Hello,

We rent inspection gear to harbours, fish farms and dam operators. We need a small tethered underwater vehicle with a camera, 2,000 a year across our own and our partners' depots. Hirers are not trained pilots. They bump it into piles, drag it over quays and bring it back full of sand. A depot must be able to change a damaged thruster or lamp without opening the sealed electronics.

It works to 150 m in fresh and sea water, is sealed to IP68, and is used from -10 to 45 °C. One charge should last three hours of ordinary inspection, and crews must be able to swap the battery on a wet deck without exposing the electronics.

The pilot must be able to move and turn it in every direction, and still do so with one propeller fouled. It should hold against a current of 1 m/s from ahead and float within 200 g of neutral in either water. We want 4K video with at least 80° of view under water, and 3,000 lm of light.

Our transport case leaves 530 x 300 x 210 mm, tether plugged in. One person launches it, so 6.5 kg is the limit. Crews grab it by whatever is nearest and haul it in by the tether, at up to three times its weight. Our reels end in a four-pole sealed plug with an M14 x 1 nut, and a loop of cord for the pull. Sonars and grippers of up to 1.5 kg bolt on with M3 screws. The stop switch on the hand controller must kill the propellers and the outside sockets, and so must a cut tether.

This is a middle-priced product: cost counts, but a flooded unit costs us more. The maker builds marine instruments. It can pay for moulds at this volume, but it can't weld pressure vessels, and its few assemblers work with hand tools.

Regards,
Rental fleet purchasing

The designer's answer:

**1. What the sea and the hirers ask**

- Depth: 150 m × 1,025 kg/m³ × 9.81 = 1.5 MPa on every wall and seal.
- Haul: at 5.7 kg, three times the weight is 170 N; with a 1.5 kg attachment, 212 N.
- Carrying by any bar: 100 N.
- Current: taking the whole 267 x 164 mm front as solid, with a drag coefficient of 1, 1 m/s gives 22 N.
- Energy: three hours from about 300 Wh allows 100 W on average.

**2. Two sealed vessels in one line**

The battery gets its own capsule, so a swap never opens the electronics. One shared hull would be lighter, but every swap would expose the boards to spray. Stacking two Ø120 cylinders makes 240 mm, over the 210 mm allowed. In line, camera housing, hub and capsule make 480 mm.

Twenty-four 18650 cells, six in series and four in parallel, give 21.6 V × 14 Ah = 302 Wh. They sit 14 mm below the axis to right the vehicle. The lowest corner cell then reaches √(30² + 34²) + 9.2 = 54.5 mm from the axis, which leads to a Ø120 hull.

**3. A wall thin enough to float**

The hull is 6061-T6. The capsule wall is 2.3 mm at its plain lands and 1.7 mm in the bays between. Taking 1.7 mm over the 153 mm between spigots, it buckles at 2.42E(t/D)^2.5 / [0.92(L/D − 0.45√(t/D))] = 3.6 MPa, 2.4 times the load. At 1.2 mm the same sum gives 1.5 MPa, no margin at all. A plastic hull with a thirtieth of the stiffness needs about 6.6 mm, which leaves a 53.4 mm bore radius: the cells no longer fit.

Each hull seam has two 2.5 mm O-rings, squeezed 22% (1.95 mm of room). The bores are 0.6 mm larger in radius round the screw holes, so the rings pass them untouched. Water pressure pushes the seams shut. On deck the screws hold the air inside when the sun warms it: about 180 N at the nose, and up to 0.07 MPa × π × 57.7² = 730 N at the capsule before its valve opens at 0.7 bar.

**4. Eight slanted thrusters**

Six fixed thrusters can control six motions, but with one fouled only five remain. Eight, one per corner, keep all six motions with any one lost. Each leans 19.5° inward and 45° up or down, so 0.67 of its thrust acts ahead, 0.67 vertically and 0.33 sideways.

Holding the current needs 22 / (8 × 0.67) = 4.1 N each, before the tether's own drag. A motor rated at 0.17 N m on a 70 mm pitch gives 2π × 0.17 / 0.070 = 15 N before losses, say 7.6 N after. The cells give 40 A, of which lamps and electronics may take 3 A, while eight motors at 150 W want 56 A, so about 5.0 N each remains with all running. The duct mounts are designed for 38 N.

**5. Motors that may flood**

A dry motor needs a rotating seal against 15 bar and sand, eight times over. I use potted outrunners that run in water, driving the propellers directly. Two carbon-filled PPS bushes carry each Ø3 stainless shaft, and lapped washers on their flanges take thrust both ways. Holes in base and bell, and three slots in the spinner, flush sand out.

**6. A cage that takes the knocks**

A single moulded shell 480 mm long needs a large tool and is scrapped whole when it cracks. Instead, two PC-ABS brackets are tied by four Ø6 rods and four Ø10 x 1.5 rails.

- A rail pulled sideways with 100 N at its middle sees 100 × 366 / 4 / 41 mm³ = 220 MPa at a float screw's hole, against a yield near 270.
- The rods have M3 cross holes for attachments. Shared by both lower rods, 1.5 kg gives 350 N mm / 6.2 mm³ = 56 MPa at the worst hole, under the battery.
- The tether's loop goes on a hook on the rear collar. Its foot widens into a land that reaches both upper rod bosses.
- Floats on the rails hold rigid closed-cell foam. It bears 15 bar, no more than 150 m brings, so a stronger grade must be chosen and its weight worked in.

**7. Leads that can be cut**

Every thruster and lamp lead is potted at both ends and plugs into a sealed socket in the hub. A cut lead therefore doesn't flood the hull. The rails stand behind the thrusters, so to change one the depot unplugs that end's leads, takes the bracket off with its eight screws, and then undoes the thruster's two. A lamp also needs the bracket off, because the hull stands behind its inner screw. The thrusters' leads run along the rails in clips and, from the rear, in hooks on the floats.

**8. Heat, current and the stop**

The motor driver board lies with its rim on a thermal pad against the hub, which the water cools. The capsule has a 60 A fuse and a relief valve. The stop switch sends 10 mA down two tether cores. Without that current the 5 V converter stops, all motor bridges shut, and the lamps and accessory socket lose power.

**Making, at 2,000 a year**

- Brackets, float shells, ducts, propellers, strap, latch and clips: injection moulded, with draft and even walls. Ducts and propellers come in two hands, 8,000 of each.
- Hub, capsule cap and tube, bezel, motor bases and rotor bells: turned, then milled or drilled where needed, and anodised.
- Camera housing and capsule dome: turned from forgings, which saves boring out solid bar.
- Rails: bent from tube and drilled. Flat plates: laser-cut.
- Bought: welded battery packs, stators, rotors, connectors, camera, window, LEDs, depth sensor, valve, O-rings and screws.

**Assembly and service**

1. Build motors, lamps, floats and battery capsule as separate groups.
2. Screw lamps and thrusters to the backs of the brackets.
3. Fit sockets to the hub, then stack driver board, control board and camera on standoffs.
4. Push on the nose, screw it, test by vacuum at the vent, and plug that.
5. Clamp the rods to the hub; add front bracket, rails and rear bracket; plug in the leads.
6. Slide the battery in, turn in two knurled lock screws, hook on the strap, shut the latch and drive its screw.

For a battery swap, step 6 runs backwards. It needs one hexagon key.

**Check against the brief**

| Target | Verdict |
|---|---|
| 150 m, IP68 | To be tested; capsule wall buckles at 2.4 times the load, bought wet fittings are rated 20 bar or more; the floats still need a stronger foam |
| -10 to 45 °C | To be tested; in warm water the pack soon throttles full power, and whether it can then hold 1 m/s has to be worked out |
| Three hours | To be tested; new cells hold 100 W average; cold and aged ones give less, so the real draw must be measured |
| Battery swap, electronics shut | Met |
| Thruster or lamp change, electronics shut | Met |
| All motions, one propeller lost | Met by layout |
| 1 m/s current | To be tested; 4.1 N needed without the tether's drag, about 5.0 N available. That leaves some 5 N in all for the tether, whose drag has to be worked out from the buyer's size and length |
| Within 200 g of neutral | To be tested; going from fresh water to the sea alone adds about 140 g of lift |
| 4K, 80° | 4K met. Flat glass turns the lens's 152° into 2·asin(sin 76° / 1.33) = 94°; corners to be tested for clipping |
| 3,000 lm | Met, 4,000 rated at the LEDs, before the glass's small loss |
| 530 x 300 x 210 mm | Met by the vehicle: 489 x 269 x about 190 over the plug. Whether the tether bends in the 20 mm left above it is to be tested; if not, the socket must lie lower |
| 6.5 kg | Met, 5.7 |
| Hauling | Missed: the moulded hook reaches an estimated 49 MPa against a yield of 54, or 61 with an attachment, and the metal one has still to be worked out |
| Reel plug and loop | Plug met, M14 x 1 with four poles; the loop must reach a hook 225 mm behind it, so the buyer must give its length |
| 1.5 kg attachments | Met at rest, hung centrally from both lower rods; overhang and knocks to be tested |
| Stop switch, cut tether | To be tested |
| Grabs, knocks and sand | To be tested, with grabs at ducts, leads and strap |
| Untrained pilots | To be tested; the software that steadies the vehicle isn't in the model |
| 2,000 a year, no welded vessels | No vessel is welded. At eight vehicles, or 64 thrusters, a working day, the assemblers' hours have to be worked out |
| Hand tools | Met: the battery pack, whose strips are laser-welded to the cells, is bought ready welded, at a price still to be asked |
| Middle price | Not costed; parts, moulds and labour must be priced |

**Weak spots I accept, except the hook, the valve and the lock screws**

- The hook has little margin, and none with an attachment. If it broke, the vehicle could fall on someone below, so a metal hook on both upper rods must take the pull instead; its size, its added weight and the rods' bending under it have to be worked out.
- The centre of buoyancy is only about 3 mm above the centre of mass, and the vehicle hangs an estimated 7° nose down. The thrusters must trim that out.
- Not all motors can run at their rating together.
- A strap that lay close round the capsule's dome would end almost 9 mm short of the relief valve, and a fall on the tail would land on the valve. A jammed valve could let the capsule burst, so the strap reaches 9 mm past it to take the fall even as it bends. A drop test has to confirm that it neither bends that far nor breaks.
- Only the two lock screws keep the battery's connector shut. With both left out or lost, the strap stops the capsule only after about 8 mm, and the connector's last O-ring leaves its bore after 7.3 mm, which lets water to the contacts. Crews must see both screws home before each dive. That isn't enough: the strap needs inner pads that stop the capsule well short of 7.3 mm.

The model that follows doesn't yet have the metal hook, these pads or the stronger foam, and can't be released without them.

design.py (build123d, millimetres) builds the pieces and their assembly, and ends with product, the parts list, where each made piece names the folder of its shop programs. Its other words: bodies: what moves as one, the first standing still; joins: how the copies of a body hold; joints: a tree, each at 0 in the pose drawn; after: joints that move first; holds_by: the pair that keeps a setting, or hand, or load; stops: copies that meet at the end of a range; followers: pushed along until they touch; cables: drawn only; order: each copy with the way it comes from, and how far; show: about six seconds of the product at work; comes_out: pulls right out; limbs: a latch, tab or flap that bends as part of its piece; yearly: how many are made in a year; spec: the ratings, loads, sizes and flows of such a product; turn: leaves its place by turning; drives: what moves each axis; tools: tool points with their payload; balances: it walks, flies, swims or balances. Part 1 of 4:

FILE: design.py
"""Eight-thruster inspection ROV: an electronics hull and a battery capsule in a cage of two brackets, four rods and four rails.

Hull frame, in which most pieces are drawn: x across, y up, z aft from midway between the brackets.
Thruster frame: z out through the mouth of the duct, origin in the mouth.
"""
import math
from bisect import bisect
from functools import cache
from itertools import accumulate

from build123d import *


def sin(degrees):
    return math.sin(math.radians(degrees))


def cos(degrees):
    return math.cos(math.radians(degrees))


def tan(degrees):
    return math.tan(math.radians(degrees))


def polar(r, degrees):
    return r * cos(degrees), r * sin(degrees)


AXIS_HEIGHT = 82
HULL_R = 60
HULL_BORE_R, SPIGOT_R, SPIGOT_BORE_R, SCREW_RING_R = 57.7, 57.62, 53.5, 50.5
RELIEF, RELIEF_LENGTH, RELIEF_RAMP = 0.6, 6.5, 1.7  # a bore is so much wider round its screw holes that the O-rings pass them without touching
QUARTERS = [(1, 1), (-1, 1), (-1, -1), (1, -1)]
DRAFT = 1.0
UP, DOWN = (Align.CENTER, Align.CENTER, Align.MIN), (Align.CENTER, Align.CENTER, Align.MAX)

# Fasteners
M2_CLEAR, M3_CLEAR, CSK_D = 2.4, 3.4, 6.9
SEAM_D, SEAM_CLEAR, SEAM_CSK_D = 2.5, 2.9, 5.8  # the hull's countersunk screws
INSERT_D = 4  # M3, heat-set
PILOT_D = 2.4  # for 2.9 thread-forming screws
STANDOFF_AF, STANDOFF_THREAD = 5.5, 6

# Rods and rails
ROD_D, ROD_X, ROD_Y = 6, 26.5, 60
ROD_FORE, ROD_AFT = -172.5, 181
ROD_THREAD = 8
ROD_HOLES = [-148.5, -102, -63, 16.5, 63, 109.5, 156]
SKID_R, SKID_HALF, SKID_FORE, SKID_KNEE, SKID_AFT = 5.2, 2.8, -11.5, 3, 14.5  # about a lower rod, 0.4 clear of the capsule
SKID_PEGS, SKID_PEG_HOLE, SKID_PEG_DEPTH = (-7.5, 6.5), 2.5, 3.5
RAIL_D, RAIL_WALL = 10, 1.5  # 10 tube
RAIL_X, RAIL_Y, RAIL_JOG = 101, 44, 24.5
RAIL_KNEE, RAIL_END, RAIL_BEND_R, RAIL_BEND = 130, 186, 20, 45
RAIL_SCREW_Z, RAIL_SCREW_X = 183, 132.6
RAIL_MOUNT_Z, SOCKET_Z = 171, 179
RAIL_NUT_R, RAIL_NUT_HALF = RAIL_D / 2 - RAIL_WALL - 0.1, RAIL_END - RAIL_SCREW_Z
CLIP_Z, CLIP_HOLE = 115, 4

# Thrusters: the upper one on the +x side of an end; the other seven are its images
MOUTH = (78.8, 54.4, 193.8)
TOE, PITCH = 19.5, 45
DUCT_LENGTH, DUCT_WALL = 43, 1.6
DUCT_MOUTH_R, DUCT_TAIL_R = 30.5, 31.3
THROAT_Z, THROAT_R = -6, 28.9
STRUT_ANGLE = 15
POD_R, POD_TIP = 12.7, 10.5
POD_SCREW_R, POD_SCREW_Z = 7.6, -3.8
STRUTS = [STRUT_ANGLE + 120 * k for k in range(3)]  # the second is the wide one, over the lead
POD_SCREWS = [polar(POD_SCREW_R, a + 60) for a in STRUTS]
EARS = [(114, 66), (44.5, 52)]
EAR_SEAT, EAR_HEIGHT, EAR_FLOOR, EAR_D, EAR_HOLE, EAR_SLIDES = 166, 4.4, 2.5, 9, 3.2, (55, 145)
EAR_BOSS_D = 6.8
WEB_SIDE, WEB_THICK, WEB_REACH, WEB_END, WEB_CORNER = 10.6, 1.5, 41.5, -41, 8  # beside the outer ear, along that ear's slide
FIN_ANGLE = -math.degrees(math.atan2(sin(PITCH), sin(TOE) * cos(PITCH)))  # the fin's plane lies along the hull
FIN_R, FIN_TAIL_R, FIN_THICK = 35, 34.2, 2
# The fin's tooth is the duct's third seat, 50 off the line of its screws. It stands in a notch of the bracket, and takes the thrust both ways
TOOTH_R, TOOTH_Z, TOOTH_BACK, NOTCH_RIB = 38.5, -27, 35, 2.4
LEAD_D, LEAD_Z = 3.5, -10.2
POTTING_R, POTTING_CUP_R = 2.25, 4
LEAD_WINDOW, LEAD_WINDOW_SIDE, LEAD_WINDOW_Z = (6, 5), 6.2, -12.5  # in the duct's wall, along the inner ear's slide

# Motor and propeller, in the thruster frame
BASE_R, BASE_BACK, TUBE_R, TUBE_END = 14, -13.4, 4, -32.5
SHAFT_D, SHAFT_TOP = 3, -2.5
BUSH_D, BUSH_LENGTH, BUSH_FLANGE_D, BUSH_FLANGE = 4.5, 5, 7.5, 0.75
STATOR_R, STACK_TOP, STACK = 10.5, -16.5, 14
RING_R, RING_BORE_R, RING_TOP, RING_END = 13, 12, -15.5, -36
END_PLAY, THRUST_WASHER = 0.15, 0.5
BELL_FACE, BELL_BACK = TUBE_END - BUSH_FLANGE - END_PLAY - THRUST_WASHER, -39
RETAINER_Z = THROAT_Z + BUSH_FLANGE + END_PLAY + THRUST_WASHER
PROP_R, PROP_HUB_R, PROP_TOP, PROP_MID, PROP_TIP, PROP_PITCH = 28.4, 14.9, -15, -26, -60, 70
PROP_SCREW_R, PROP_SCREW_Z, BLADE_START = 8.5, -41, 40
PROP_SCREW_ANGLES = (90, 210, 330)
PROP_SCREWS = [polar(PROP_SCREW_R, a) for a in PROP_SCREW_ANGLES]
OUTLET_WIDTH, OUTLET_R, OUTLET_LEAN = 2.4, PROP_SCREW_R - 2, 3  # a slot from the spinner's hollow into each screw's recess
BLADE = [(11, 7, 0, 1.7), (16, 7.2, 0.3, 1.35), (21, 6.6, 1.1, 1.05), (25.5, 5.2, 2.6, 0.85), (30, 3, 5, 0.7)]  # radius, half chord, skew, half thickness

# Brackets. Rows of the skin: x, crown, the height at which it has fallen back by SKIN_DROP, fullness.
WALL, BOSS_ROOT = 2.5, 1.9
SKIN_DROP = 45
SKIN = [(0, 220.6, 59, 8), (14, 220.6, 57.6, 7.5), (26, 220.6, 53.8, 6.2), (36, 220.4, 51.5, 4), (46, 219.4, 55.8, 2.8), (58, 218.2, 64.5, 2.8),
        (72, 216, 72.5, 3), (91, 210.5, 78.5, 3.2), (110, 204.6, 81, 3), (125, 199.8, 82, 2.9), (160, 188.5, 84, 2.8)]
# Rows of the rim's back edge, which is the mould's parting: x, z on the centre line, z at RIM_REACH.
RIM_REACH = 85
RIM = [(0, 172.6, 172.4), (14, 172.3, 171.6), (28, 172, 169.5), (44, 174, 160), (58, 183, 153), (74, 193, 150.5), (91, 197, 150.5), (110, 198, 150.5), (125, 196.5, 150), (160, 190, 149)]
LOBE = [(111.5, 0), (114, 9), (122, 19), (130.5, 31), (133.4, 44), (131.5, 55), (124.5, 67), (109, 78.5), (91, 82), (73.6, 78), (56.4, 66.8), (48.8, 59.8), (44.5, 57.3)]
BROW = [(39, 59), (26.5, 65), (13, 68.3), (0, 69.3), (-4, 69.2)]
WING_ROOT = [(39, 56), (32, 51), (22, 43), (8, 40), (-4, 40)]
BROW_FACE, BROW_CURVE = 179.5, 150
DUCT_OPENING = [(115, 47), (114, 56), (109, 66), (101, 72.7), (90, 75.8), (78, 75.2), (65.2, 69.9), (53.6, 59.4), (49, 47), (51.5, 38), (62, 30.6), (76, 25.4), (91, 23.2), (103, 26.5), (111.8, 35.5)]
TIE_HOLE = [(95.5, 0.9), (102, 3.2), (106.3, 8.6), (108.4, 8), (107.2, 0)]
RIBS = [[(104, 23.5), (111, 12.5)], [(112, 31.5), (123, 23)], [(116.5, 56), (127.5, 60.5)], [(103.6, 72.3), (107, 77.5)], [(115, 14), (118.5, 26), (121, 38.5)],
        [(91, 76.2), (91.3, 80.5)], [(115, 36.3), (128, 30.5)], [(121, 48.8), (121, 68.5)], [(123.5, 65.5), (116, 66)], [(116.5, 72.8), (104, 72.8)], [(105, 77), (84, 77)]]
RIB_DEPTH, RIB_WALL, SOCKET_WEB = 6, 1.3, (130.5, 39.2)
LAMP_X, LAMP_FACE, LAMP_SHOULDER, LAMP_D = 71, 211, 200, 26
LAMP_SCREW = 18
BEZEL_R = 34.5
ROD_BOSS_D, ROD_FLOOR = 9.6, 2.3
COLLAR_FORE, COLLAR_AFT, COLLAR_BORE, COLLAR_R = 177.7, 214.3, 60.4, 63
WING_RELIEF = [(42, 160), (40.5, 170), (35.8, COLLAR_FORE + 0.6)]  # x and z, where a wing leaves the collar
HOOK_THICK, HOOK_TOP = 9, 87
POST_X, POST_WIDTH = 18.7, 4.2
STRIP_WIDTH, STRIP_TOP = 9.5, 67.5
SLOT_X, SLOT_WIDTH, SLOT_FORE, SLOT_AFT = 13, 7.4, 208.3, 211.3  # in the collar, for the toes of the strap
LATCH_Y, LATCH_Z, LATCH_FORE, LATCH_AFT, LATCH_TOP, LATCH_HALF = 65.5, 203.5, 189, 207.5, 71, 26
LATCH_SCREW_Z = 198
LAND_HALF, LAND = 23, [(64.9, COLLAR_FORE), (64.7, 187.5), (63.6, LATCH_FORE), (62.3, 210)]  # r and z of the tether hook's foot on the collar
SNAP_Z, SNAP_WIDTH, SNAP_THICK, SNAP_SLIT, SNAP_NUB = 195.5, 4, 1, 0.9, 0.9  # a tab in each side of the latch
PIN_D = 2  # the latch's hinge
STRAP_Y, STRAP_CENTRE, STRAP_R, STRAP_CROWN, STRAP_HALF, STRAP_WALL, STRAP_END = 3.5, 207, 63.8, 62, 28, 2.8, 216.2  # it reaches 9 past the relief valve, to take a fall on the tail
STRAP_WINDOW, STRAP_WINDOW_TOP, STRAP_WINDOW_FOOT = 36.5, 19, -34.5
KNOB_SEAT, KNOB_D, TAB_THICK = 253.5, 19, 2
VALVE_D, VALVE_HEAD = 10, 3.8  # the knob is the capsule's relief valve
NECK_AF, NECK_TOP = 16, KNOB_SEAT + TAB_THICK + 0.2  # two flats on the dome's neck key the pull ring, which lies free under the valve's head
PULL_RING_Y, PULL_RING_R, PULL_RING_WIDTH, PULL_RING_EYE_R, PULL_RING_PLAY = -16, 17.5, 4, 12.5, 0.3

# Floats, about their rail
FLOAT_HALF, FLOAT_SIDE, FLOAT_TOP, FLOAT_BELLY, FLOAT_LEG, FLOAT_WALL = 66.5, 10, 18, -12.5, -22, 1.6
FLOAT_LEG_FROM, FLOAT_LEG_TO = 44, 53
FLOAT_SCREWS = [-60.5, 0, 60.5]
FLOAT_INSERT_X, FLOAT_INSERT_FLOOR = 5.05, 8.7
CLIP_LEAD_Y = -10.5

# Hub
HUB_FORE, HUB_AFT, HUB_SPIGOT, HUB_STEP = -94, -12, -119, -105
HUB_BORE_R, HUB_WALL_Z, HUB_RECESS_Z, HUB_RECESS_R = 45, -30.5, -25.5, 52
FLUTE_R, FLUTE_D = 40, 20  # inside, between the pockets: they trim the vehicle and pass the leads
FLUTES = {22.5 + 45 * k: -48 if k in (1, 2) else HUB_WALL_Z - 2 for k in range(8)}  # angle: floor; the top two end short of the tether socket's screws
POCKET_FLOOR, POCKET_END = 50, -28
POCKETS = {90: (51, 16), 270: (27.5, 13.7), 0: (28, 13.9), 180: (28, 13.9), **{a: (25, 12.4) for a in (45, 135, 225, 315)}}  # angle: width, corner
PORT_FORE, PORT_AFT, CARD_Z, TETHER_Z, TETHER_SCREW = -75, -46, -77.5, -43, 13.5
LEAD_PORTS, LAMP_PORTS = [(a, z) for a in (45, 135, 225, 315) for z in (PORT_FORE, PORT_AFT)], [(0, PORT_FORE), (180, PORT_FORE)]
PORTS = [(a, z, 8) for a, z in LEAD_PORTS + LAMP_PORTS] + [(90, CARD_Z, 18), (90, TETHER_Z, 12), (270, PORT_FORE, 10), (270, PORT_AFT, 12)]  # angle, station, thread or bore
PORT_SEAT, PORT_SEAT_DEPTH = 3.8, 1.15  # the seat of a 1.5 O-ring is this much wider than its connector
PORT_LAND, PORT_GROOVE = 0.75, 2  # round a port: the wall that backs its O-ring against the sea, and the groove
FITTING_AF, FITTING_NUT, FITTING_TOP, PORT_THREAD = 14, 10.5, 23.5, 5.5
PLUG_WELL_R, PLUG_WELL, PLUG_CUP, PLUG_JACKET = 2.4, 8.5, 11.5, 12  # in a lead plug: the well round its solder cups, the floor of its shell, and where the lead's jacket ends
VENT, VENT_D, DRAIN_D = (0, 27), 8, 10
SLIT_DEPTH, SLIT_R, SLIT_RUN = 1, 3.5, 4  # at the top of the hub's rim: it lets the air out of the recess
LOCK_Z, LOCK_SEAT, LOCK_SEAT_D, LOCK_TOP = -18.5, 59, 11.5, 79
CLAMP_Z, CLAMP_WIDTH, CLAMP_R, CLAMP_BORE, CLAMP_TOE = -19, 6, 5.3, ROD_D + 0.1, 8
CLAMP_SCREW, CLAMP_FACE, CLAMP_REACH, SET_SCREW_LENGTH = 8.8, -2.5, 12, 8
SET_SCREW_Z = CLAMP_Z + CLAMP_WIDTH / 2
ROD_R, ROD_ANGLE = math.hypot(ROD_X, ROD_Y), math.degrees(math.atan2(ROD_Y, ROD_X))
ROD_ANGLES = [ROD_ANGLE, 180 - ROD_ANGLE, 180 + ROD_ANGLE, 360 - ROD_ANGLE]  # the hull's screws lie under the rods
SEAM_SCREW, SEAL_GROOVES, GROOVE_WIDTH, GROOVE_R = 4.5, (11, 16.3), 3.3, 55.75  # measured from a spigot's shoulder
STACK_POSTS = [polar(48.3, a) for a in (45, 135, 225, 315)]
BOARD_R, DRIVER_R, BOARD_THICK, HEAT_PAD = 52.5, 56.5, 1.6, 1.2
DRIVER_Z = HUB_STEP - 15
CONTROL_Z = DRIVER_Z - BOARD_THICK - 20
CAMERA_Z, CAMERA_PLATE_THICK = CONTROL_Z - BOARD_THICK - 20, 1.5
CAMERA_SCREWS = [(13 * a, 13 * b) for a, b in QUARTERS]
NOTCHES, NOTCH_HALF, NOTCH_R = (0, 90, 180, 270), 4, 44
# Sockets and wire pads, in each board's own frame, which looks forward: its x is the hull's -x
CHANNELS, MOTOR_SOCKET_R = [22.5 + 45 * k for k in range(8)], 39.5
POLE_X = 3.6  # of the two poles of an XT60 plug
DRIVER_PADS = {"plus": (-POLE_X, 0), "minus": (POLE_X, 0), "signals": (35, 2.5), "power": (-37, -2.6)}
CONTROL_PADS = {"port lamp": (36, 10), "starboard lamp": (-36, 10), "signals": (37, -8), "power": (-35, -5), "tether": (8, 35), "depth": (-8, -35), "accessory": (8, -35), "camera": (0, 14),
                "pack data": (-19, -35)}
PACK_SOCKET = (-17.5, 34.5)
GUARD_PADS = {"pack plus": (PACK_SOCKET[0] - POLE_X, PACK_SOCKET[1]), "pack minus": (PACK_SOCKET[0] + POLE_X, PACK_SOCKET[1]), "plus": (-5, 4), "minus": (5, 4), "data": (-8, -5), "sense": (-43.5, 1)}

# Nose
NOSE_FACE, NOSE_TIP, NOSE_INSIDE = -207, -220.3, -199.5
NOSE_R = 37  # the front bracket lies on this shoulder
WINDOW_D, WINDOW_FLANGE_D, WINDOW_FLANGE, WINDOW_FRONT = 39, 48, 3, -215
GASKET_THICK, GASKET_FITTED = 1, 0.85  # between the glass and the bezel
WINDOW_GROOVE_R, WINDOW_GROOVE_WIDTH, WINDOW_GROOVE_DEPTH = 21, 2.7, 1.55
BEZEL_SCREW_R, BEZEL_ANGLES, BEZEL_SCREW_Z, BEZEL_POCKET = 28.5, (45, 135, 225, 315), -213, 7
BEZEL_SCREWS = [polar(BEZEL_SCREW_R, a) for a in BEZEL_ANGLES]

# Battery
BATTERY_FACE, BATTERY_FORE, BATTERY_AFT, DOME_CENTRE, SPIGOT_LENGTH = -22.5, -9.5, 188, 189, 22
CAP_STEP, CAP_BORE_R = -11, 43
STRIP_FORE, STRIP_AFT, STRIP_SCREW_R = -11.5, 196, 62
TIE_RODS = [polar(46, a) for a in (90, 200, 340)]
CELL_D, CELL_LENGTH, CELL_PITCH, CELL_DROP, HOLDER_RIB = 18.4, 65, 20, 14, 2  # the cells hang low to right the vehicle
CELL_CAN = 63.8  # up to the shoulder round the plus button
CELL_COLUMNS, CELL_ROWS = [CELL_PITCH * (k - 1.5) for k in range(4)], [CELL_PITCH * k - CELL_DROP for k in (1, 0, -1)]
GUARD_Z, GUARD_R = CAP_STEP + 25, 51
PACK_FORE = GUARD_Z + BOARD_THICK + 12
TIERS = [PACK_FORE + HOLDER_RIB + k * (CELL_LENGTH + 2 * HOLDER_RIB) for k in (0, 1)]
PACK_AFT = TIERS[1] + CELL_LENGTH + HOLDER_RIB
BUS_THICK, BUS_WIDTH, BUS_HALF = 0.3, 10, 36
BUS_TAB_WIDTH, BUS_TAB_REACH, BUS_SOLDER = 28, 20, 17  # a terminal strip's solder tab, from the middle of its row


def outline(points, plane=Plane.XY):
    """A sketch through the points (u, v). A third number is the radius of the arc that ends there, positive if it turns left."""
    with BuildSketch(plane) as sketch:
        with BuildLine():
            for a, b in zip(points, [*points[1:], points[0]]):
                if len(b) > 2:
                    RadiusArc(a[:2], b[:2], -b[2] * (1 + 1e-12))
                else:
                    Line(a[:2], b[:2])
        make_face()
    return sketch.sketch


def half_section(points):
    """The sketch (r, z) of a round piece."""
    return outline(points, Plane.XZ)


def both_sides(points):
    """An outline that is symmetric in u, from its right half."""
    return [*points, *((-u, v) for u, v in reversed(points) if u)]


def peg(at, d, z0, z1, draft=DRAFT):
    """A round boss or core pin along z, d across at z0, that tapers toward z1."""
    plane = Plane((*at, z0), z_dir=(0, 0, math.copysign(1, z1 - z0)))
    return Solid.make_cone(d / 2, d / 2 - abs(z1 - z0) * tan(draft), abs(z1 - z0), plane)


def wedge(plane, rectangles):
    """A drafted block through rectangles (height over the plane, u0, u1, v0, v1)."""
    return Solid.make_loft([Wire.make_polygon([plane.from_local_coords((u, v, w)) for u, v in ((u0, v0), (u1, v0), (u1, v1), (u0, v1))])
                            for w, u0, u1, v0, v1 in rectangles], ruled=True)


def drafted(points, plane, height, draft=DRAFT):
    """An outline drawn out from the plane, narrowing by the draft."""
    foot = outline(points, plane).wire()
    return Solid.make_loft([foot, foot.offset_2d(-abs(height) * tan(draft), Kind.INTERSECTION).moved(Location(plane.z_dir * height))], ruled=True)


def groove(r0, r1, z0, z1):
    """The sketch of a turned groove."""
    return half_section([(r0, z0), (r1, z0), (r1, z1), (r0, z1)])


def radial(r, angle, z):
    """A plane at radius r that faces away from the hull's axis; its x runs aft."""
    return Plane((*polar(r, angle), z), x_dir=(0, 0, 1), z_dir=(*polar(1, angle), 0))


def drilled(plane, d, depth, drill_d=0, drill_depth=0):
    """A hole into the plane. A blind tapped one runs on at the size of its drill, to the drill's point."""
    tail = [(drill_d / 2, -depth), (drill_d / 2, -drill_depth), (0, -drill_depth - 0.3 * drill_d)] if drill_d else [(0, -depth)]
    with BuildPart() as hole:
        revolve(half_section(list(dict.fromkeys([(0, 1), (d / 2, 1), (d / 2, -depth), *tail]))), Axis.Z)
    return plane.location * hole.part


def countersunk(plane, depth, d=M3_CLEAR, head=CSK_D):
    """A hole for a countersunk screw whose head lies in the plane."""
    with BuildPart() as hole:
        revolve(half_section([(0, 0.6), (head / 2 + 0.6, 0.6), (d / 2, (d - head) / 2), (d / 2, -depth), (0, -depth)]), Axis.Z)
    return plane.location * hole.part


def thruster_plane(hand):
    """The frame of an upper thruster at the aft end, on the side x = hand."""
    return Plane((hand * MOUTH[0], *MOUTH[1:]), x_dir=(cos(TOE), hand * sin(TOE) * sin(PITCH), hand * sin(TOE) * cos(PITCH)),
                 z_dir=(-hand * sin(TOE), cos(TOE) * sin(PITCH), cos(TOE) * cos(PITCH)))


# ---------------------------------------------------------------- brackets

def row_at(rows, x):
    """The row at x, on smooth curves through the rows; the table is mirrored about x = 0."""
    rows = [(-rows[1][0], *rows[1][1:]), *rows, tuple(2 * b - a for a, b in zip(*rows[-2:]))]
    k = min(bisect([r[0] for r in rows], abs(x)) - 1, len(rows) - 3)
    before, a, b, after = rows[k - 1:k + 3]
    h = b[0] - a[0]
    t = (abs(x) - a[0]) / h
    return [(1 + 2 * t) * (1 - t) ** 2 * q + t * t * (3 - 2 * t) * r + t * (1 - t) * h * ((1 - t) * (r - p) / (b[0] - before[0]) - t * (s - q) / (after[0] - a[0]))
            for p, q, r, s in list(zip(before, a, b, after))[1:]]


def skin_z(x, y):
    crown, height, fullness = row_at(SKIN, x)
    return crown - SKIN_DROP * (abs(y) / height) ** fullness


def skin_normal(x, y):
    return Vector(skin_z(x - 0.1, y) - skin_z(x + 0.1, y), skin_z(x, y - 0.1) - skin_z(x, y + 0.1), 0.2).normalized()


def rim_z(x, y):
    middle, edge = row_at(RIM, x)
    bow = lambda v: math.hypot(v, 45) - 45
    return middle + (edge - middle) * bow(y) / bow(RIM_REACH)


def face_z(x, y):
    """The front bracket's face: the skin, or the brow where that stands proud of it."""
    return max(skin_z(x, y), BROW_FACE - x * x / (2 * BROW_CURVE))


def loaf(sections, floor):
    """A smooth solid through open sections, each closed down to z = floor."""
    wires = []
    for points in sections:
        a, b = points[0], points[-1]
        foot = [b, Vector(b.X, b.Y, floor), Vector(a.X, a.Y, floor), a]
        wires.append(Wire([Edge.make_spline(points, parameters=list(range(len(points)))), *(Edge.make_line(p, q) for p, q in zip(foot, foot[1:]))]))
    return Solid.make_loft(wires)


@cache
def under_skin(depth=0.0):
    """All that lies behind a quarter of the brackets' skin, by depth or more."""
    sections = []
    for x in range(-12, 145, 8):
        crown, height, fullness = row_at(SKIN, x)
        fine = [height * ((crown - 144) / SKIN_DROP) ** (1 / fullness) * k / 200 for k in range(201)]
        run = [0, *accumulate(math.hypot(b - a, skin_z(x, b) - skin_z(x, a)) for a, b in zip(fine, fine[1:]))]
        half = []
        for k in range(11):
            i = min(bisect(run, s := run[-1] * (k + 0.5) / 10.5), 200)
            y = fine[i - 1] + fine[1] * (s - run[i - 1]) / (run[i] - run[i - 1])
            n = skin_normal(x, y)
            half.append(Vector(x, y, skin_z(x, y)) - Vector(0, n.Y, n.Z) * depth / (1 - n.X ** 2))
        sections.append([*(Vector(p.X, -p.Y, p.Z) for p in half[1::-1]), *half])
    return loaf(sections, 132 - depth)


@cache
def behind_rim(lift=0.0):
    """All that lies behind the back edge of a quarter of the brackets' rim."""
    return loaf([[Vector(x, y, rim_z(x, y) + lift) for y in range(-24, 121, 16)] for x in range(-15, 166, 10)], 100)


def brow(depth=0.0):
    """The curved flange over the nose, which takes the rods' screws."""
    return Solid.make_cylinder(BROW_CURVE - depth, 31 - depth, Plane((0, 44, BROW_FACE - BROW_CURVE), x_dir=(0, 0, -1), z_dir=(0, 1, 0)))


def fence(curve, bands, count, top, draft, share=lambda x: 1):
    """An upright wall along an anticlockwise curve; an open one is closed behind the quarter's two planes.
    bands: (inset, height over top) of each crease; share scales the inset along x. Beyond the first and the last it is drafted."""
    spots = [(curve.position_at(k / count), Vector(0, 0, 1).cross(curve.tangent_at(k / count))) for k in range(count + (not curve.is_closed))]
    rings = [[Vector((q := p + n * inset * share(p.X)).X, q.Y, top(q.X, q.Y) + rise) for p, n in spots] for inset, rise in bands]
    end = lambda ring, z, lean: [Vector(q.X, q.Y, z) + n * lean * abs(z - q.Z) for q, (p, n) in zip(ring, spots)]
    wires = []
    for ring in (end(rings[0], 140, -tan(abs(draft))), *rings, end(rings[-1], 228, tan(draft))):
        edge = Edge.make_spline(ring, periodic=curve.is_closed, parameters=list(range(count + 1)))
        back = [] if curve.is_closed else [ring[-1], Vector(-6, -6, ring[-1].Z), ring[0]]
        wires.append(Wire([edge, *(Edge.make_line(p, q) for p, q in zip(back, back[1:]))]))
    return Solid.make_loft(wires, ruled=True)


def edge_line(inner):
    """A quarter of a bracket's outline, run on a little past both planes."""
    points = [(LOBE[1][0], -LOBE[1][1]), *LOBE, *inner]
    return Edge.make_spline([Vector(*p) for p in points]).trim(0.02, 1)


QUARTER = Solid.make_box(200, 200, 300)


def whole(quarter):
    """A quarter and its three mirror images as one solid."""
    half = quarter.fuse(quarter.mirror(Plane.XZ), glue=True)
    return half.fuse(half.mirror(Plane.YZ), glue=True)


def rib(points):
    """A drafted rib that follows the inside of the skin along the points."""
    line = Edge.make_spline([Vector(*p) for p in points])
    wires = []
    for k in range(4):
        (x, y, _), way = line.position_at(k / 3), line.tangent_at(k / 3)
        side, lean = Vector(-way.Y, way.X), skin_normal(x, y).Z
        root = skin_z(x, y) - 0.7 * WALL / lean
        tip = min(max(root - 0.3 * WALL / lean - RIB_DEPTH * (k + 1) / 4, rim_z(x, y) + 1), root - 2)
        wires.append(Wire.make_polygon([Vector(x, y, z) + side * w for w, z in ((RIB_WALL / 2, root), (RIB_WALL / 2 - 0.12, tip), (0.12 - RIB_WALL / 2, tip), (-RIB_WALL / 2, root))]))
    return Solid.make_loft(wires)


def fin_plane():
    """In the thruster frame: x away from the duct's axis, y along it."""
    return Plane((0, 0, 0), x_dir=(*polar(1, FIN_ANGLE), 0), z_dir=(*polar(1, FIN_ANGLE - 90), 0))


def tooth_back(r):
    """A point on the flank of the fin's tooth that faces the tail."""
    return r, TOOTH_Z - (TOOTH_R - r) / tan(TOOTH_BACK)


def notched_rib():
    """It takes the tooth of the duct's fin.."""
    wall, (r, z) = duct_r(TOOTH_Z) + 0.6, tooth_back(FIN_R + 0.6)
    section = outline([(wall, TOOTH_Z + 14), (wall, TOOTH_Z), (TOOTH_R, TOOTH_Z), (r, z), (r + 1, z - 1.1), (r + 12, z - 1.1), (r + 12, TOOTH_Z + 14)], fin_plane())
    axis = thruster_plane(1).z_dir
    along = Plane((*MOUTH[:2], 0), x_dir=(-axis.X, -axis.Y, 0), z_dir=(0, 0, 1))
    with BuildPart() as seat:
        extrude(thruster_plane(1).location * section, amount=NOTCH_RIB, both=True)
        add(wedge(along, [(z, 20, 70, -w / 2, w / 2) for z, w in ((195, NOTCH_RIB - 0.1), (212, NOTCH_RIB + 0.3))]), mode=Mode.INTERSECT)
    return seat.part.solid()


def duct_opening():
    return fence(Edge.make_spline([Vector(*p) for p in DUCT_OPENING], periodic=True), [(0, -1.8), (-0.8, 0.7)], 24, skin_z, -1.5)


def tie_hole():
    points = [*TIE_HOLE, *((x, -y) for x, y in TIE_HOLE[-2::-1])]
    with BuildPart() as hole:
        with BuildSketch(Plane.XY.offset(196)):
            with BuildLine():
                for k in (0, 3, 6):
                    ThreePointArc(*points[k:k + 3])
                    Line(points[k + 2], points[(k + 3) % 9])
            make_face()
        extrude(amount=20)
    return hole.part


def lobe_bores():
    """The rail's socket and the pilot holes of the duct's screws."""
    socket = (RAIL_X + RAIL_JOG, RAIL_Y)
    return [peg(socket, RAIL_D + 0.3, SOCKET_Z - 0.1, RAIL_END, 0.6), peg(socket, RAIL_D - 0.9, RAIL_END - 0.1, 199) & under_skin(BOSS_ROOT + 0.3),
            *(peg(at, PILOT_D + 0.1, EAR_SEAT - 0.1, max(skin_z(*at) - 7, EAR_SEAT + 7.8), 0.5) for at in EARS)]


def rail_screw_hole():
    with BuildPart() as hole:
        revolve(half_section([(0, -4), (M3_CLEAR / 2, -4), (M3_CLEAR / 2, 0), (3.1, 0), (3.4, 30), (0, 30)]), Axis.Z)
    return Plane((RAIL_SCREW_X, RAIL_Y, RAIL_SCREW_Z), z_dir=(1, 0, 0)).location * hole.part


def rod_screw_hole(rod_end):
    """Screw hole and counterbore, from outside."""
    return peg((ROD_X, ROD_Y), M3_CLEAR, rod_end + 3, rod_end - 0.5, 0.5).fuse(peg((ROD_X, ROD_Y), 6, rod_end + ROD_FLOOR, 218, -0.5))


def lamp_opening():
    with BuildPart() as funnel:
        revolve(half_section([(0, LAMP_FACE - 0.5), (11.5, LAMP_FACE - 0.5), (11.5, LAMP_FACE + 1.2), (19, LAMP_FACE + 11), (0, LAMP_FACE + 11)]), Axis.Z)
    return Pos(LAMP_X, 0) * Rot(0, 0, -90) * funnel.part


def bezel_opening():
    with BuildPart() as bore:
        revolve(half_section([(0, -NOSE_FACE - 1), (BEZEL_R + 0.25, -NOSE_FACE - 1), (BEZEL_R + 0.4, 219.6), (BEZEL_R + 2.4, 222), (0, 222)]), Axis.Z)
    return Rot(0, 0, 225) * bore.part


def lobe_shell(line, has_brow):
    """One lobe of a bracket: skin, rim, ribs, the rail's socket, the duct's opening, its two bosses and its notch."""
    top = face_z if has_brow else skin_z
    skin, lining, roots = (under_skin(d).fuse(brow(d)) if has_brow else under_skin(d) for d in (0.0, WALL, BOSS_ROOT))
    bosses = [peg((RAIL_X + RAIL_JOG, RAIL_Y), 14.2, 196, SOCKET_Z), *(peg(at, EAR_BOSS_D, 196, EAR_SEAT, 0.6) for at in EARS), peg(SOCKET_WEB, 2.6, 196, rim_z(*SOCKET_WEB) + 1, 0.6), notched_rib()]
    with BuildPart() as lobe:
        add(fence(line, [(0, -2.5), (4, 1.2)], 48, top, 1.5, lambda x: 1 - 0.65 * has_brow * math.exp(-(x / 48) ** 4)) & skin, clean=False)
        add(QUARTER, mode=Mode.INTERSECT, clean=False)
        add(behind_rim(), mode=Mode.SUBTRACT, clean=False)
        add(fence(line, [(WALL - 0.3, -3)], 48, top, 1.0) & lining, mode=Mode.SUBTRACT, clean=False)
        add([b & roots for b in bosses], clean=False)
        add([rib(points) for points in RIBS], clean=False)
        add([duct_opening(), tie_hole(), *lobe_bores()], mode=Mode.SUBTRACT, clean=False)
        add(rail_screw_hole(), mode=Mode.SUBTRACT, clean=False)
    return lobe.part


@cache
def front_quarter():
    rod, lamp_screws = (ROD_X, ROD_Y), [(LAMP_X + k * LAMP_SCREW, 0) for k in (1, -1)]
    with BuildPart() as seat:
        revolve(half_section([(0, 207), (14.8, 207), (14.9, LAMP_FACE + 1.6), (21.5, LAMP_FACE + 10), (0, LAMP_FACE + 10)]), Axis.Z)
    inside = [Pos(LAMP_X, 0) * Rot(0, 0, -90) * seat.part, *(peg(at, 7.2, 222, LAMP_SHOULDER, 0.6) for at in lamp_screws), peg((0, 0), 2 * BEZEL_R + 4.6, 222, -NOSE_FACE, 0.6)]
    with BuildPart() as quarter:
        add(lobe_shell(edge_line(BROW), True), clean=False)
        add([inside[0].fuse(*inside[1:]) & under_skin(BOSS_ROOT), peg(rod, ROD_BOSS_D - 0.4, 175.8, 169.5)], clean=False)
        add([lamp_opening(), bezel_opening(), rod_screw_hole(-ROD_FORE)], mode=Mode.SUBTRACT, clean=False)
        add([peg(rod, ROD_D + 0.25, 169, -ROD_FORE), peg((LAMP_X, 0), LAMP_D + 0.5, 206, LAMP_FACE),
             *(peg(at, PILOT_D + 0.1, LAMP_SHOULDER - 0.1, skin_z(*at) - WALL, 0.5) for at in lamp_screws)], mode=Mode.SUBTRACT, clean=False)
        add(QUARTER, mode=Mode.INTERSECT, clean=False)
    return quarter.part


def make_front_bracket():
    with BuildPart() as bracket:
        add(whole(front_quarter()), clean=False)
    return bracket.part


def collar(r_fore, r_aft):
    return Solid.make_cone(r_fore, r_aft, COLLAR_AFT - COLLAR_FORE, Plane((0, 0, COLLAR_FORE), x_dir=(0, -1, 0)))


def collar_bore():
    with BuildPart() as bore:
        revolve(half_section([(0, 160), (COLLAR_BORE + 0.8, 160), (COLLAR_BORE, COLLAR_AFT - 1), (COLLAR_BORE + 0.15, 226), (0, 226)]), Axis.Z)
    return Rot(0, 0, -90) * bore.part


@cache
def rear_quarter():
    sleeve = Solid.make_cone(COLLAR_R + 0.1, COLLAR_R + 0.6, 45, Plane((0, 0, COLLAR_FORE), x_dir=(0, -1, 0))) & Solid.make_box(60, 60, 60, Plane((36, 0, 170)))
    with BuildPart() as quarter:
        add(lobe_shell(edge_line(WING_ROOT), False), clean=False)
        add(sleeve & under_skin(BOSS_ROOT), clean=False)
        add(peg((0, 0), 2 * COLLAR_BORE - 0.4, 150, 230, 0.01), mode=Mode.SUBTRACT, clean=False)
        extrude(outline([(20, 160), *WING_RELIEF, (20, COLLAR_FORE + 0.6)], Plane.XZ), amount=-70, mode=Mode.SUBTRACT, clean=False)
    return quarter.part


def strip_section(gap):
    """The guide strip's outline, grown by gap, up to 56 below the capsule's axis."""
    r, centre = STRIP_WIDTH / 2 + gap, STRIP_WIDTH / 2 - STRIP_TOP
    return [(-r, -56), (-r, centre), (r, centre, r), (r, -56)]


HOOK = [(0, 61.5), (11.5, 61.5), (11.5, 63.7), (4.5, 71.8, -8), (4.5, 79.5), (9.5, 79.5, -2.6), (9.5, 77), (13.3, 77, 1.95), (13.3, 81.5), (9, 86.2, 5), (2, HOOK_TOP, 32), (0, HOOK_TOP)]


def mirrored_arcs(points):
    """A symmetric outline with arcs, from its right half, which begins and ends on the axis."""
    back = [(-a[0], a[1], *b[2:]) for a, b in zip(points[-2:0:-1], points[:1:-1])]
    return [*points[1:], *back]


def hook_land():
    """The hook's foot runs along the collar to both upper rod bosses, which take the tether's pull, and thins away under the latch."""
    with BuildPart() as land:
        revolve(half_section([*LAND, (COLLAR_BORE, LAND[-1][1]), (COLLAR_BORE, COLLAR_FORE)]), Axis.Z)
        add(drafted(both_sides([(LAND_HALF, 50), (LAND_HALF, 70)]), Plane.XY.offset(COLLAR_FORE), COLLAR_AFT - COLLAR_FORE), mode=Mode.INTERSECT)
    return land.part


def latch_pad(half, end):
    """On the collar, under the latch's screw.."""
    start = COLLAR_FORE + HOOK_THICK - 1
    return wedge(Plane.XY, [(z, k - half, half - k, 61.5, 64.9 - k) for z, k in ((start, 0), (end, (end - start) * tan(0.7)))])


def strap_slot(x):
    down = Plane((0, 0, 0), x_dir=(0, 0, 1), z_dir=(0, -1, 0))
    return wedge(down, [(y, SLOT_FORE - k, SLOT_AFT + k, -x - SLOT_WIDTH / 2 - k, -x + SLOT_WIDTH / 2 + k) for y, k in ((57, 0), (64, 7 * tan(0.6)))])


@cache
def rear_moulding():
    up = Plane((0, 0, 0), x_dir=(0, 0, 1), z_dir=(0, 1, 0))
    fore = Plane.XY.offset(COLLAR_FORE)
    r = ROD_BOSS_D / 2
    rod_boss = [(ROD_X + r, 53.5), (ROD_X + r, ROD_Y), (ROD_X - r, ROD_Y, r), (ROD_X - r, 57.5)]
    with BuildPart() as half:  # the fittings of the +x side
        for b in (1, -1):
            add(drafted([(x, b * y, *(b * a for a in arc)) for x, y, *arc in rod_boss], fore, 9.3))
        w = POST_WIDTH / 2
        add(wedge(up, [(57.5, LATCH_FORE + 2.8, LATCH_Z + 0.7, POST_X - w, POST_X + w), (LATCH_TOP - 2.8, LATCH_FORE + 2.95, LATCH_Z + 0.55, POST_X - w + 0.15, POST_X + w - 0.15),
                       (LATCH_TOP - 2.75, LATCH_Z - 3.7, LATCH_Z + 0.55, POST_X - w + 0.15, POST_X + w - 0.15), (LATCH_TOP - 0.2, LATCH_Z - 3.2, LATCH_Z + 0.5, POST_X - w + 0.2, POST_X + w - 0.2)]))
    with BuildPart() as ring:
        add(collar(COLLAR_R, COLLAR_R - 0.5))
        add(drafted(strip_section(3), fore, COLLAR_AFT - COLLAR_FORE, 0.55))
        add(hook_land())
        add(drafted(mirrored_arcs(HOOK), fore, HOOK_THICK))
        add(latch_pad(4.2, LATCH_SCREW_Z + 4))
        add([*half.solids(), *(s.mirror(Plane.YZ) for s in half.solids())])
        add(wedge(fore, [(2.5, -2, 2, 65.3, 84.2), (HOOK_THICK + 0.1, -2.2, 2.2, 65.1, 84.4)]), mode=Mode.SUBTRACT)  # the hook is cored from behind
        add(drafted(strip_section(0.7), fore, 40, 0.55), mode=Mode.SUBTRACT)
        add([strap_slot(s * SLOT_X) for s in (1, -1)], mode=Mode.SUBTRACT)
        for a, b in QUARTERS:
            add(Pos((a - 1) * ROD_X, (b - 1) * ROD_Y) * rod_screw_hole(ROD_AFT), mode=Mode.SUBTRACT)
            add(peg((a * ROD_X, b * ROD_Y), ROD_D + 0.25, COLLAR_FORE - 0.1, ROD_AFT), mode=Mode.SUBTRACT)
    wing = rear_quarter().fuse(rear_quarter().mirror(Plane.XZ), glue=True)
    with BuildPart() as bracket:
        add(ring.part)
        add([wing, wing.mirror(Plane.YZ)], clean=False)
        add(collar_bore(), mode=Mode.SUBTRACT, clean=False)
    return bracket.part


LATCH_INSERT = (radial(65, 90, LATCH_SCREW_Z), INSERT_D, 6)


def make_rear_bracket():
    with BuildPart() as bracket:
        add(rear_moulding(), clean=False)
        add(drilled(*LATCH_INSERT), mode=Mode.SUBTRACT, clean=False)
    return bracket.part


# ---------------------------------------------------------------- thruster

def duct_r(z):
    """The duct's outer radius."""
    return DUCT_MOUTH_R - z * (DUCT_TAIL_R - DUCT_MOUTH_R) / DUCT_LENGTH


def on_thruster(shape):
    """A shape of the hull frame, in the thruster frame."""
    return thruster_plane(1).location.inverse() * shape


def ear_plane():
    """The plane in which both ears seat, in the thruster frame; it faces the bracket."""
    return Plane(on_thruster(Pos(0, 0, EAR_SEAT)))


def lead_window(reach=DUCT_TAIL_R + 1):
    """The room of the window through which the lead leaves the duct, out to reach."""
    (u, v), start = (size / 2 for size in LEAD_WINDOW), THROAT_R - 2
    return wedge(radial(0, EAR_SLIDES[1], LEAD_WINDOW_Z), [(r, -u - k, u + k, LEAD_WINDOW_SIDE - v - k, LEAD_WINDOW_SIDE + v + k) for r in (start, reach) for k in [(r - THROAT_R) * tan(DRAFT)]])


def in_fin(points, thick=FIN_THICK, draft=0.7):
    """An outline (r, z) in the fin's plane, as a plate that is drafted toward the mouth."""
    with BuildPart() as plate:
        extrude(outline(points, fin_plane()), amount=2 * thick, both=True)
        add(wedge(Plane((0, 0, TOOTH_Z), x_dir=fin_plane().x_dir), [(z, 0, 60, -w, w) for z in (-30, 1) for w in [thick / 2 - z * tan(draft)]]), mode=Mode.INTERSECT)
    return plate.part


def ear_web():
    slide = radial(0, EAR_SLIDES[0], 0)
    side = Plane((0, 0, 0), x_dir=slide.z_dir, z_dir=slide.y_dir)
    with BuildPart() as web:
        extrude(outline([(POD_R, 0), (POD_R, WEB_END), (WEB_REACH - WEB_CORNER, WEB_END + 0.4), (WEB_REACH, WEB_END + 0.4 + WEB_CORNER, WEB_CORNER), (WEB_REACH, 0)], side), amount=2 * WEB_SIDE, dir=slide.y_dir)
        add(wedge(slide, [(r, -DUCT_LENGTH, 0, WEB_SIDE - w / 2, WEB_SIDE + w / 2) for r, w in ((THROAT_R - 2, WEB_THICK + 0.5), (WEB_REACH + 1, WEB_THICK))]), mode=Mode.INTERSECT)
        split(bisect_by=ear_plane(), keep=Keep.BOTTOM)
    return web.part


DUCT_BORE = [(0, -DUCT_LENGTH), (DUCT_TAIL_R - DUCT_WALL + 0.4, -DUCT_LENGTH), (DUCT_TAIL_R - DUCT_WALL - 0.1, 2 - DUCT_LENGTH), (THROAT_R, THROAT_Z), (THROAT_R + 0.2, -0.4), (THROAT_R + 0.5, 0), (0, 0)]
FIN = [(THROAT_R, -DUCT_LENGTH), (FIN_TAIL_R, -DUCT_LENGTH), tooth_back(FIN_R), tooth_back(TOOTH_R - 0.7), (TOOTH_R - 0.7, TOOTH_Z), (THROAT_R, TOOTH_Z)]

@cache
def duct_moulding():
    tail = -DUCT_LENGTH
    with BuildPart() as ears:  # in the hull frame: each a lug with a gusset, drafted toward its slide
        for at, azimuth, reach in zip(EARS, EAR_SLIDES, (22, 29)):
            out = thruster_plane(1).from_local_coords(polar(1, azimuth)) - Vector(MOUTH)
            seat = Plane((*at, EAR_SEAT), x_dir=(-out.X, -out.Y, 0), z_dir=(0, 0, -1))
            (u, v), root = polar(EAR_D / 2, 93), EAR_D / 2 + reach * tan(3)
            extrude(outline([(u, v), (-EAR_D / 2, 0, EAR_D / 2), (u, -v, EAR_D / 2), (reach, -root), (reach, root)], seat), amount=EAR_HEIGHT, dir=(0, 0, -1))
            rib_plane = Plane(seat.origin, x_dir=(0, 0, -1), z_dir=seat.x_dir)
            add(wedge(rib_plane, [(3.8, 1, EAR_HEIGHT + 0.4, -0.6, 0.6), (reach, 1, EAR_HEIGHT + 10, -1, 1)]))
    with BuildPart() as pod:
        revolve(half_section([(0, THROAT_Z), (POD_R, THROAT_Z), (0.9, POD_TIP, 34), (0, POD_TIP)]), Axis.Z)
        with BuildPart(mode=Mode.SUBTRACT):  # hollow for the shaft's end
            revolve(half_section([(0, THROAT_Z), (POD_R - 1.9, THROAT_Z), (1, POD_TIP - 3.4, 32), (0, POD_TIP - 3.4)]), Axis.Z)
            add([peg(at, 6.8, POD_TIP, THROAT_Z - 0.1) for at in POD_SCREWS], mode=Mode.SUBTRACT)
        for k, angle in enumerate(STRUTS):
            root, tip = (3.6, 2.9) if k == 1 else (0.95, 0.55)
            add(wedge(Plane((0, 0, 0), x_dir=(*polar(1, angle), 0)), [(THROAT_Z, POD_R - 1.5, THROAT_R + 0.8, -root, root), (-2.2 if k == 1 else -0.8, POD_R - 3, THROAT_R + 0.7, -tip, tip)]))
        add([peg(at, 4.3, POD_SCREW_Z, POD_TIP, -0.6) for at in POD_SCREWS] + [peg(at, M2_CLEAR, THROAT_Z - 0.1, 0, -0.5) for at in POD_SCREWS], mode=Mode.SUBTRACT)
    with BuildPart() as duct:
        revolve(half_section([(0, tail), (DUCT_TAIL_R, tail), (duct_r(-0.4), -0.4), (DUCT_MOUTH_R - 0.4, 0), (0, 0)]), Axis.Z)
        add(on_thruster(ears.part))
        add([ear_web(), in_fin(FIN)])
        revolve(half_section(DUCT_BORE), Axis.Z, mode=Mode.SUBTRACT)
        add(lead_window(), mode=Mode.SUBTRACT)
        add(pod.part)
    return duct.part


def ear_faces():
    """In the hull frame, looking forward."""
    return [Plane((*ear, EAR_SEAT - EAR_HEIGHT), z_dir=(0, 0, -1)) for ear in EARS]


@cache
def make_right_duct():
    with BuildPart() as duct:
        add(duct_moulding())
        add([on_thruster(drilled(ear, d, depth)) for ear in ear_faces() for d, depth in ((6, EAR_HEIGHT - EAR_FLOOR), (EAR_HOLE, EAR_HEIGHT + 1))], mode=Mode.SUBTRACT)
    return duct.part


def make_left_duct():
    with BuildPart() as duct:
        add(make_right_duct())
        mirror(about=Plane.YZ, mode=Mode.REPLACE)
    return duct.part


def blade_line(r, skew, y):
    """A point on the chord of the blade's section at radius r."""
    return Vector(r, y + skew, PROP_MID + y * PROP_PITCH / (2 * math.pi * max(r, PROP_HUB_R)))


def blade():
    wires = []
    for r, chord, skew, thick in BLADE:
        edge, middle = Vector(0, 0, 0.5), Vector(0, 0, thick)
        a, m, b = (blade_line(r, skew, y) for y in (-chord, 0, chord))
        wires.append(Wire([Edge.make_spline([a + edge, m + middle, b + edge]), Edge.make_line(b + edge, b - edge),
                           Edge.make_spline([b - edge, m - middle, a - edge]), Edge.make_line(a - edge, a + edge)]))
    return Solid.make_loft(wires) & Solid.make_cylinder(PROP_R, 40, Plane((0, 0, PROP_MID - 20), x_dir=(-1, 0, 0)))


def outlets(side):
    """The slots through the inner walls of the screws' bosses: their part in the hollow (side -1), or in the recess (1). Core and cavity meet between the two."""
    start = PROP_SCREW_Z if side > 0 else BELL_BACK + 0.1
    rows = [(z, *sorted((OUTLET_R - (BELL_BACK - z) * tan(OUTLET_LEAN), PROP_SCREW_R if side > 0 else 4)), -w, w)
            for z in (start, PROP_TIP) for w in [OUTLET_WIDTH / 2 + side * (BELL_BACK - z) * tan(0.6)]]
    return [wedge(Plane.XY.rotated((0, 0, a)), rows) for a in PROP_SCREW_ANGLES]


@cache
def make_right_propeller():
    """Water passes from the motor's slit through the magnet gap, the bell's holes and the spinner's three outlets."""
    with BuildPart() as propeller:
        revolve(half_section([(0, PROP_TOP), (0, PROP_TIP), (0.8, PROP_TIP), (PROP_HUB_R - 0.23, BELL_BACK, 35), (PROP_HUB_R, PROP_MID), (PROP_HUB_R - 0.2, PROP_TOP)]), Axis.Z)
        with PolarLocations(0, 3, start_angle=BLADE_START):
            add(blade())
        with BuildPart(mode=Mode.SUBTRACT):  # room for the rotor, and the hollow of the spinner
            revolve(half_section([(0, BELL_BACK), (0, PROP_TIP + 3.2), (1, PROP_TIP + 3.2), (RING_R - 0.6, BELL_BACK, 33)]), Axis.Z)
            add([peg(at, 6.9, PROP_TIP, BELL_BACK + 0.1, 0.6) - slot for at, slot in zip(PROP_SCREWS, outlets(-1))], mode=Mode.SUBTRACT)
            revolve(half_section([(0, BELL_BACK), (RING_R + 0.08, BELL_BACK), (RING_R + 0.3, PROP_TOP - 0.4), (RING_R + 0.55, PROP_TOP), (0, PROP_TOP)]), Axis.Z)
        add([peg(at, 4.3, PROP_SCREW_Z, PROP_TIP, -0.6) for at in PROP_SCREWS] + [peg(at, M2_CLEAR, BELL_BACK + 0.1, PROP_SCREW_Z - 1, -0.5) for at in PROP_SCREWS], mode=Mode.SUBTRACT)
        add(outlets(1), mode=Mode.SUBTRACT)
    return propeller.part


def make_left_propeller():
    with BuildPart() as propeller:
        add(make_right_propeller())
        mirror(about=Plane.YZ, mode=Mode.REPLACE)
    return propeller.part


MOTOR_BASE = [(BUSH_D / 2, THROAT_Z - 0.3), (BUSH_D / 2, TUBE_END + 0.3), (BUSH_D / 2 + 0.3, TUBE_END), (TUBE_R - 0.33, TUBE_END), (TUBE_R - 0.03, TUBE_END + 0.3), (TUBE_R - 0.03, BASE_BACK - 1.2),
              (5, BASE_BACK - 1.2), (5, BASE_BACK), (BASE_R - 0.3, BASE_BACK), (BASE_R, BASE_BACK + 0.3), (BASE_R, THROAT_Z - 2.2), (POD_R, THROAT_Z), (BUSH_D / 2 + 0.3, THROAT_Z)]
# The lead's cores meet the winding's wires in a well, which is filled with resin
WELL_R, WELL_D, WELL_FLOOR, WINDING_HOLE, LEAD_HOLE, LEAD_DEPTH = 8.3, 7, -12.4, 2.5, 4.3, 4
JACKET_R, BOOT_R, BOOT_ROOT_D, BOOT_TIP_D = 9, 21, 5.6, 4.7  # the resin runs on along the lead as a boot, and holds 12 of its jacket
WELL = polar(WELL_R, STRUTS[1])
BASE_FLUSH, BASE_FLUSH_D = [polar(POD_SCREW_R, a) for a in STRUTS[::2]], 3  # they let water through the pod, past the upper bush


def make_motor_base():
    with BuildPart() as base:
        revolve(half_section(MOTOR_BASE), Axis.Z)
        add([drilled(Plane((*at, THROAT_Z)), d, 8) for d, places in ((2, POD_SCREWS), (BASE_FLUSH_D, BASE_FLUSH), (WINDING_HOLE, [WELL])) for at in places], mode=Mode.SUBTRACT)
        add(drilled(Plane((*WELL, THROAT_Z)), WELL_D, THROAT_Z - WELL_FLOOR), mode=Mode.SUBTRACT)
        add(drilled(radial(BASE_R, STRUTS[1], LEAD_Z), LEAD_HOLE, LEAD_DEPTH), mode=Mode.SUBTRACT)
    return base.part


def make_motor_potting():
    root = POD_R - 1
    with BuildPart() as potting:  # cast in one pour, in a clamp-on mould; it covers the splices and the cut end of the jacket, and is bonded to the lead
        add(Solid.make_cone(BOOT_ROOT_D / 2, BOOT_TIP_D / 2, BOOT_R - root, radial(root, STRUTS[1], LEAD_Z)))
        revolve(half_section(MOTOR_BASE), Axis.Z, mode=Mode.SUBTRACT)
        add(Solid.make_cylinder(LEAD_HOLE / 2, BASE_R + 1 - WELL_R, radial(WELL_R, STRUTS[1], LEAD_Z)))
        with Locations((*WELL, WELL_FLOOR)):
            Cylinder(WELL_D / 2, THROAT_Z - WELL_FLOOR - 0.5, align=UP)
            Cylinder(WINDING_HOLE / 2, WELL_FLOOR - BASE_BACK, align=DOWN)
        add(drilled(radial(BOOT_R, STRUTS[1], LEAD_Z), LEAD_D, BOOT_R - JACKET_R), mode=Mode.SUBTRACT)
    return potting.part


def make_stator():
    with BuildPart() as stator:  # nine wound teeth, potted
        revolve(groove(TUBE_R, STATOR_R - 1.2, STACK_TOP - STACK - 1.9, BASE_BACK - 1.2), Axis.Z)
        with BuildSketch(Plane.XY.offset(STACK_TOP)):
            Circle(STATOR_R)
            Circle(TUBE_R + 2, mode=Mode.SUBTRACT)
            with PolarLocations(STATOR_R, 9):
                Rectangle(3, 1.5, mode=Mode.SUBTRACT)
        extrude(amount=-STACK)
    return stator.part


def make_magnet_ring():
    with BuildPart() as ring:  # a coated steel ring with twelve magnets
        revolve(groove(RING_BORE_R, RING_R, RING_END, RING_TOP), Axis.Z)
        with BuildSketch(Plane.XY.offset(STACK_TOP)):
            Circle(RING_BORE_R + 0.1)
            Circle(STATOR_R + 0.35, mode=Mode.SUBTRACT)
            with PolarLocations(RING_BORE_R, 12):
                Rectangle(4, 1.2, mode=Mode.SUBTRACT)
        extrude(amount=-STACK)
    return ring.part


ROTOR_BELL = [(SHAFT_D / 2, BELL_FACE - 0.3), (SHAFT_D / 2, BELL_BACK + 0.3), (SHAFT_D / 2 + 0.3, BELL_BACK), (RING_R - 0.3, BELL_BACK), (RING_R, BELL_BACK + 0.3), (RING_R, RING_END), (RING_BORE_R - 0.025, RING_END),
              (RING_BORE_R - 0.025, BELL_FACE - 0.6), (RING_BORE_R - 0.3, BELL_FACE - 0.3), (4, BELL_FACE - 0.3), (3.7, BELL_FACE), (SHAFT_D / 2 + 0.3, BELL_FACE)]
FLUSH_HOLES, FLUSH_D = [polar(PROP_SCREW_R, a) for a in (30, 150, 270)], 4


def make_rotor_bell():
    with BuildPart() as bell:
        revolve(half_section(ROTOR_BELL), Axis.Z)
        add([drilled(Plane((*at, BELL_FACE)), 2, 6) for at in PROP_SCREWS], mode=Mode.SUBTRACT)
        add([drilled(Plane((*at, BELL_FACE)), FLUSH_D, 6) for at in FLUSH_HOLES], mode=Mode.SUBTRACT)  # they let water and sand through to the spinner's outlets
    return bell.part


SHAFT_RUN_R, SHAFT_PRESS_R, SHAFT_HEAD_R = SHAFT_D / 2 - 0.02, SHAFT_D / 2 + 0.015, 1.95
# From the head, which seats in the bell's chamfer, to the end of the journal
SHAFT_GROUND = [(SHAFT_HEAD_R, BELL_BACK - 0.15), (SHAFT_PRESS_R, BELL_BACK + 0.285), (SHAFT_PRESS_R, BELL_FACE - 0.3), (SHAFT_RUN_R, BELL_FACE - 0.2), (SHAFT_RUN_R, SHAFT_TOP - 0.3)]
MOTOR_SHAFT = [(0, SHAFT_TOP), (0, BELL_BACK - 1), (SHAFT_HEAD_R - 0.3, BELL_BACK - 1), (SHAFT_HEAD_R, BELL_BACK - 0.7), *SHAFT_GROUND, (SHAFT_RUN_R - 0.3, SHAFT_TOP)]
RETAINER_GROOVE = (1.15, 2, RETAINER_Z - 0.05, RETAINER_Z + 0.65)  # DIN 6799 2.3


def make_motor_shaft():
    with BuildPart() as shaft:
        revolve(half_section(MOTOR_SHAFT), Axis.Z)
        revolve(groove(*RETAINER_GROOVE), Axis.Z, mode=Mode.SUBTRACT)
    return shaft.part


def make_thrust_washer():
    with BuildPart() as washer:  # it turns with the shaft and runs on a bush's flange
        revolve(groove(SHAFT_D / 2 + 0.03, BUSH_FLANGE_D / 2, 0, THRUST_WASHER), Axis.Z)
    return washer.part


# ---------------------------------------------------------------- lamp, along z from the hull's middle

LAMP_BACK, LAMP_FLOOR, LAMP_GLASS_Z, LAMP_BODY_R, LAMP_NECK = 190, 199, 206.5, 11, 184
LAMP_SEAL_Z = LAMP_GLASS_Z - PORT_SEAT_DEPTH  # the O-ring lies round a lip, which backs it against the sea
LAMP_BODY = [(POTTING_R, LAMP_FLOOR - 3), (POTTING_R, LAMP_NECK), (4, LAMP_NECK), (4.5, LAMP_NECK + 0.5), (4.5, LAMP_BACK), (LAMP_BODY_R - 3, LAMP_BACK), (LAMP_BODY_R, LAMP_BACK + 3),
             (LAMP_BODY_R, LAMP_SHOULDER), (LAMP_D / 2, LAMP_SHOULDER), (LAMP_D / 2, LAMP_SHOULDER + 1.2), (12, LAMP_SHOULDER + 1.2), (12, LAMP_SEAL_Z - 0.4), (11.6, LAMP_SEAL_Z),
             (8.6, LAMP_SEAL_Z), (8.6, LAMP_GLASS_Z), (8.1, LAMP_GLASS_Z), (8.1, LAMP_FLOOR), (POTTING_CUP_R, LAMP_FLOOR), (POTTING_CUP_R, LAMP_FLOOR - 3)]
LAMP_RELIEF = (11.25, 13, LAMP_SHOULDER + 1.2, LAMP_SHOULDER + 2.7)
LAMP_RING = [(9, LAMP_GLASS_Z + 3), (11.1, LAMP_GLASS_Z + 3), (11.1, LAMP_GLASS_Z + 0.3), (12, LAMP_GLASS_Z + 0.3), (12, LAMP_SHOULDER + 2), (LAMP_D / 2, LAMP_SHOULDER + 2), (LAMP_D / 2, LAMP_FACE - 0.5),
             (LAMP_D / 2 - 0.4, LAMP_FACE - 0.1), (10, LAMP_FACE - 0.1)]
HOLDER_THICK, LED_R, LED_PAD = 1.5, 8, 0.25


def make_lamp_body():
    with BuildPart() as body:
        revolve(half_section(LAMP_BODY), Axis.Z)  # thread M24 x 0.75
        revolve(groove(*LAMP_RELIEF), Axis.Z, mode=Mode.SUBTRACT)
    return body.part
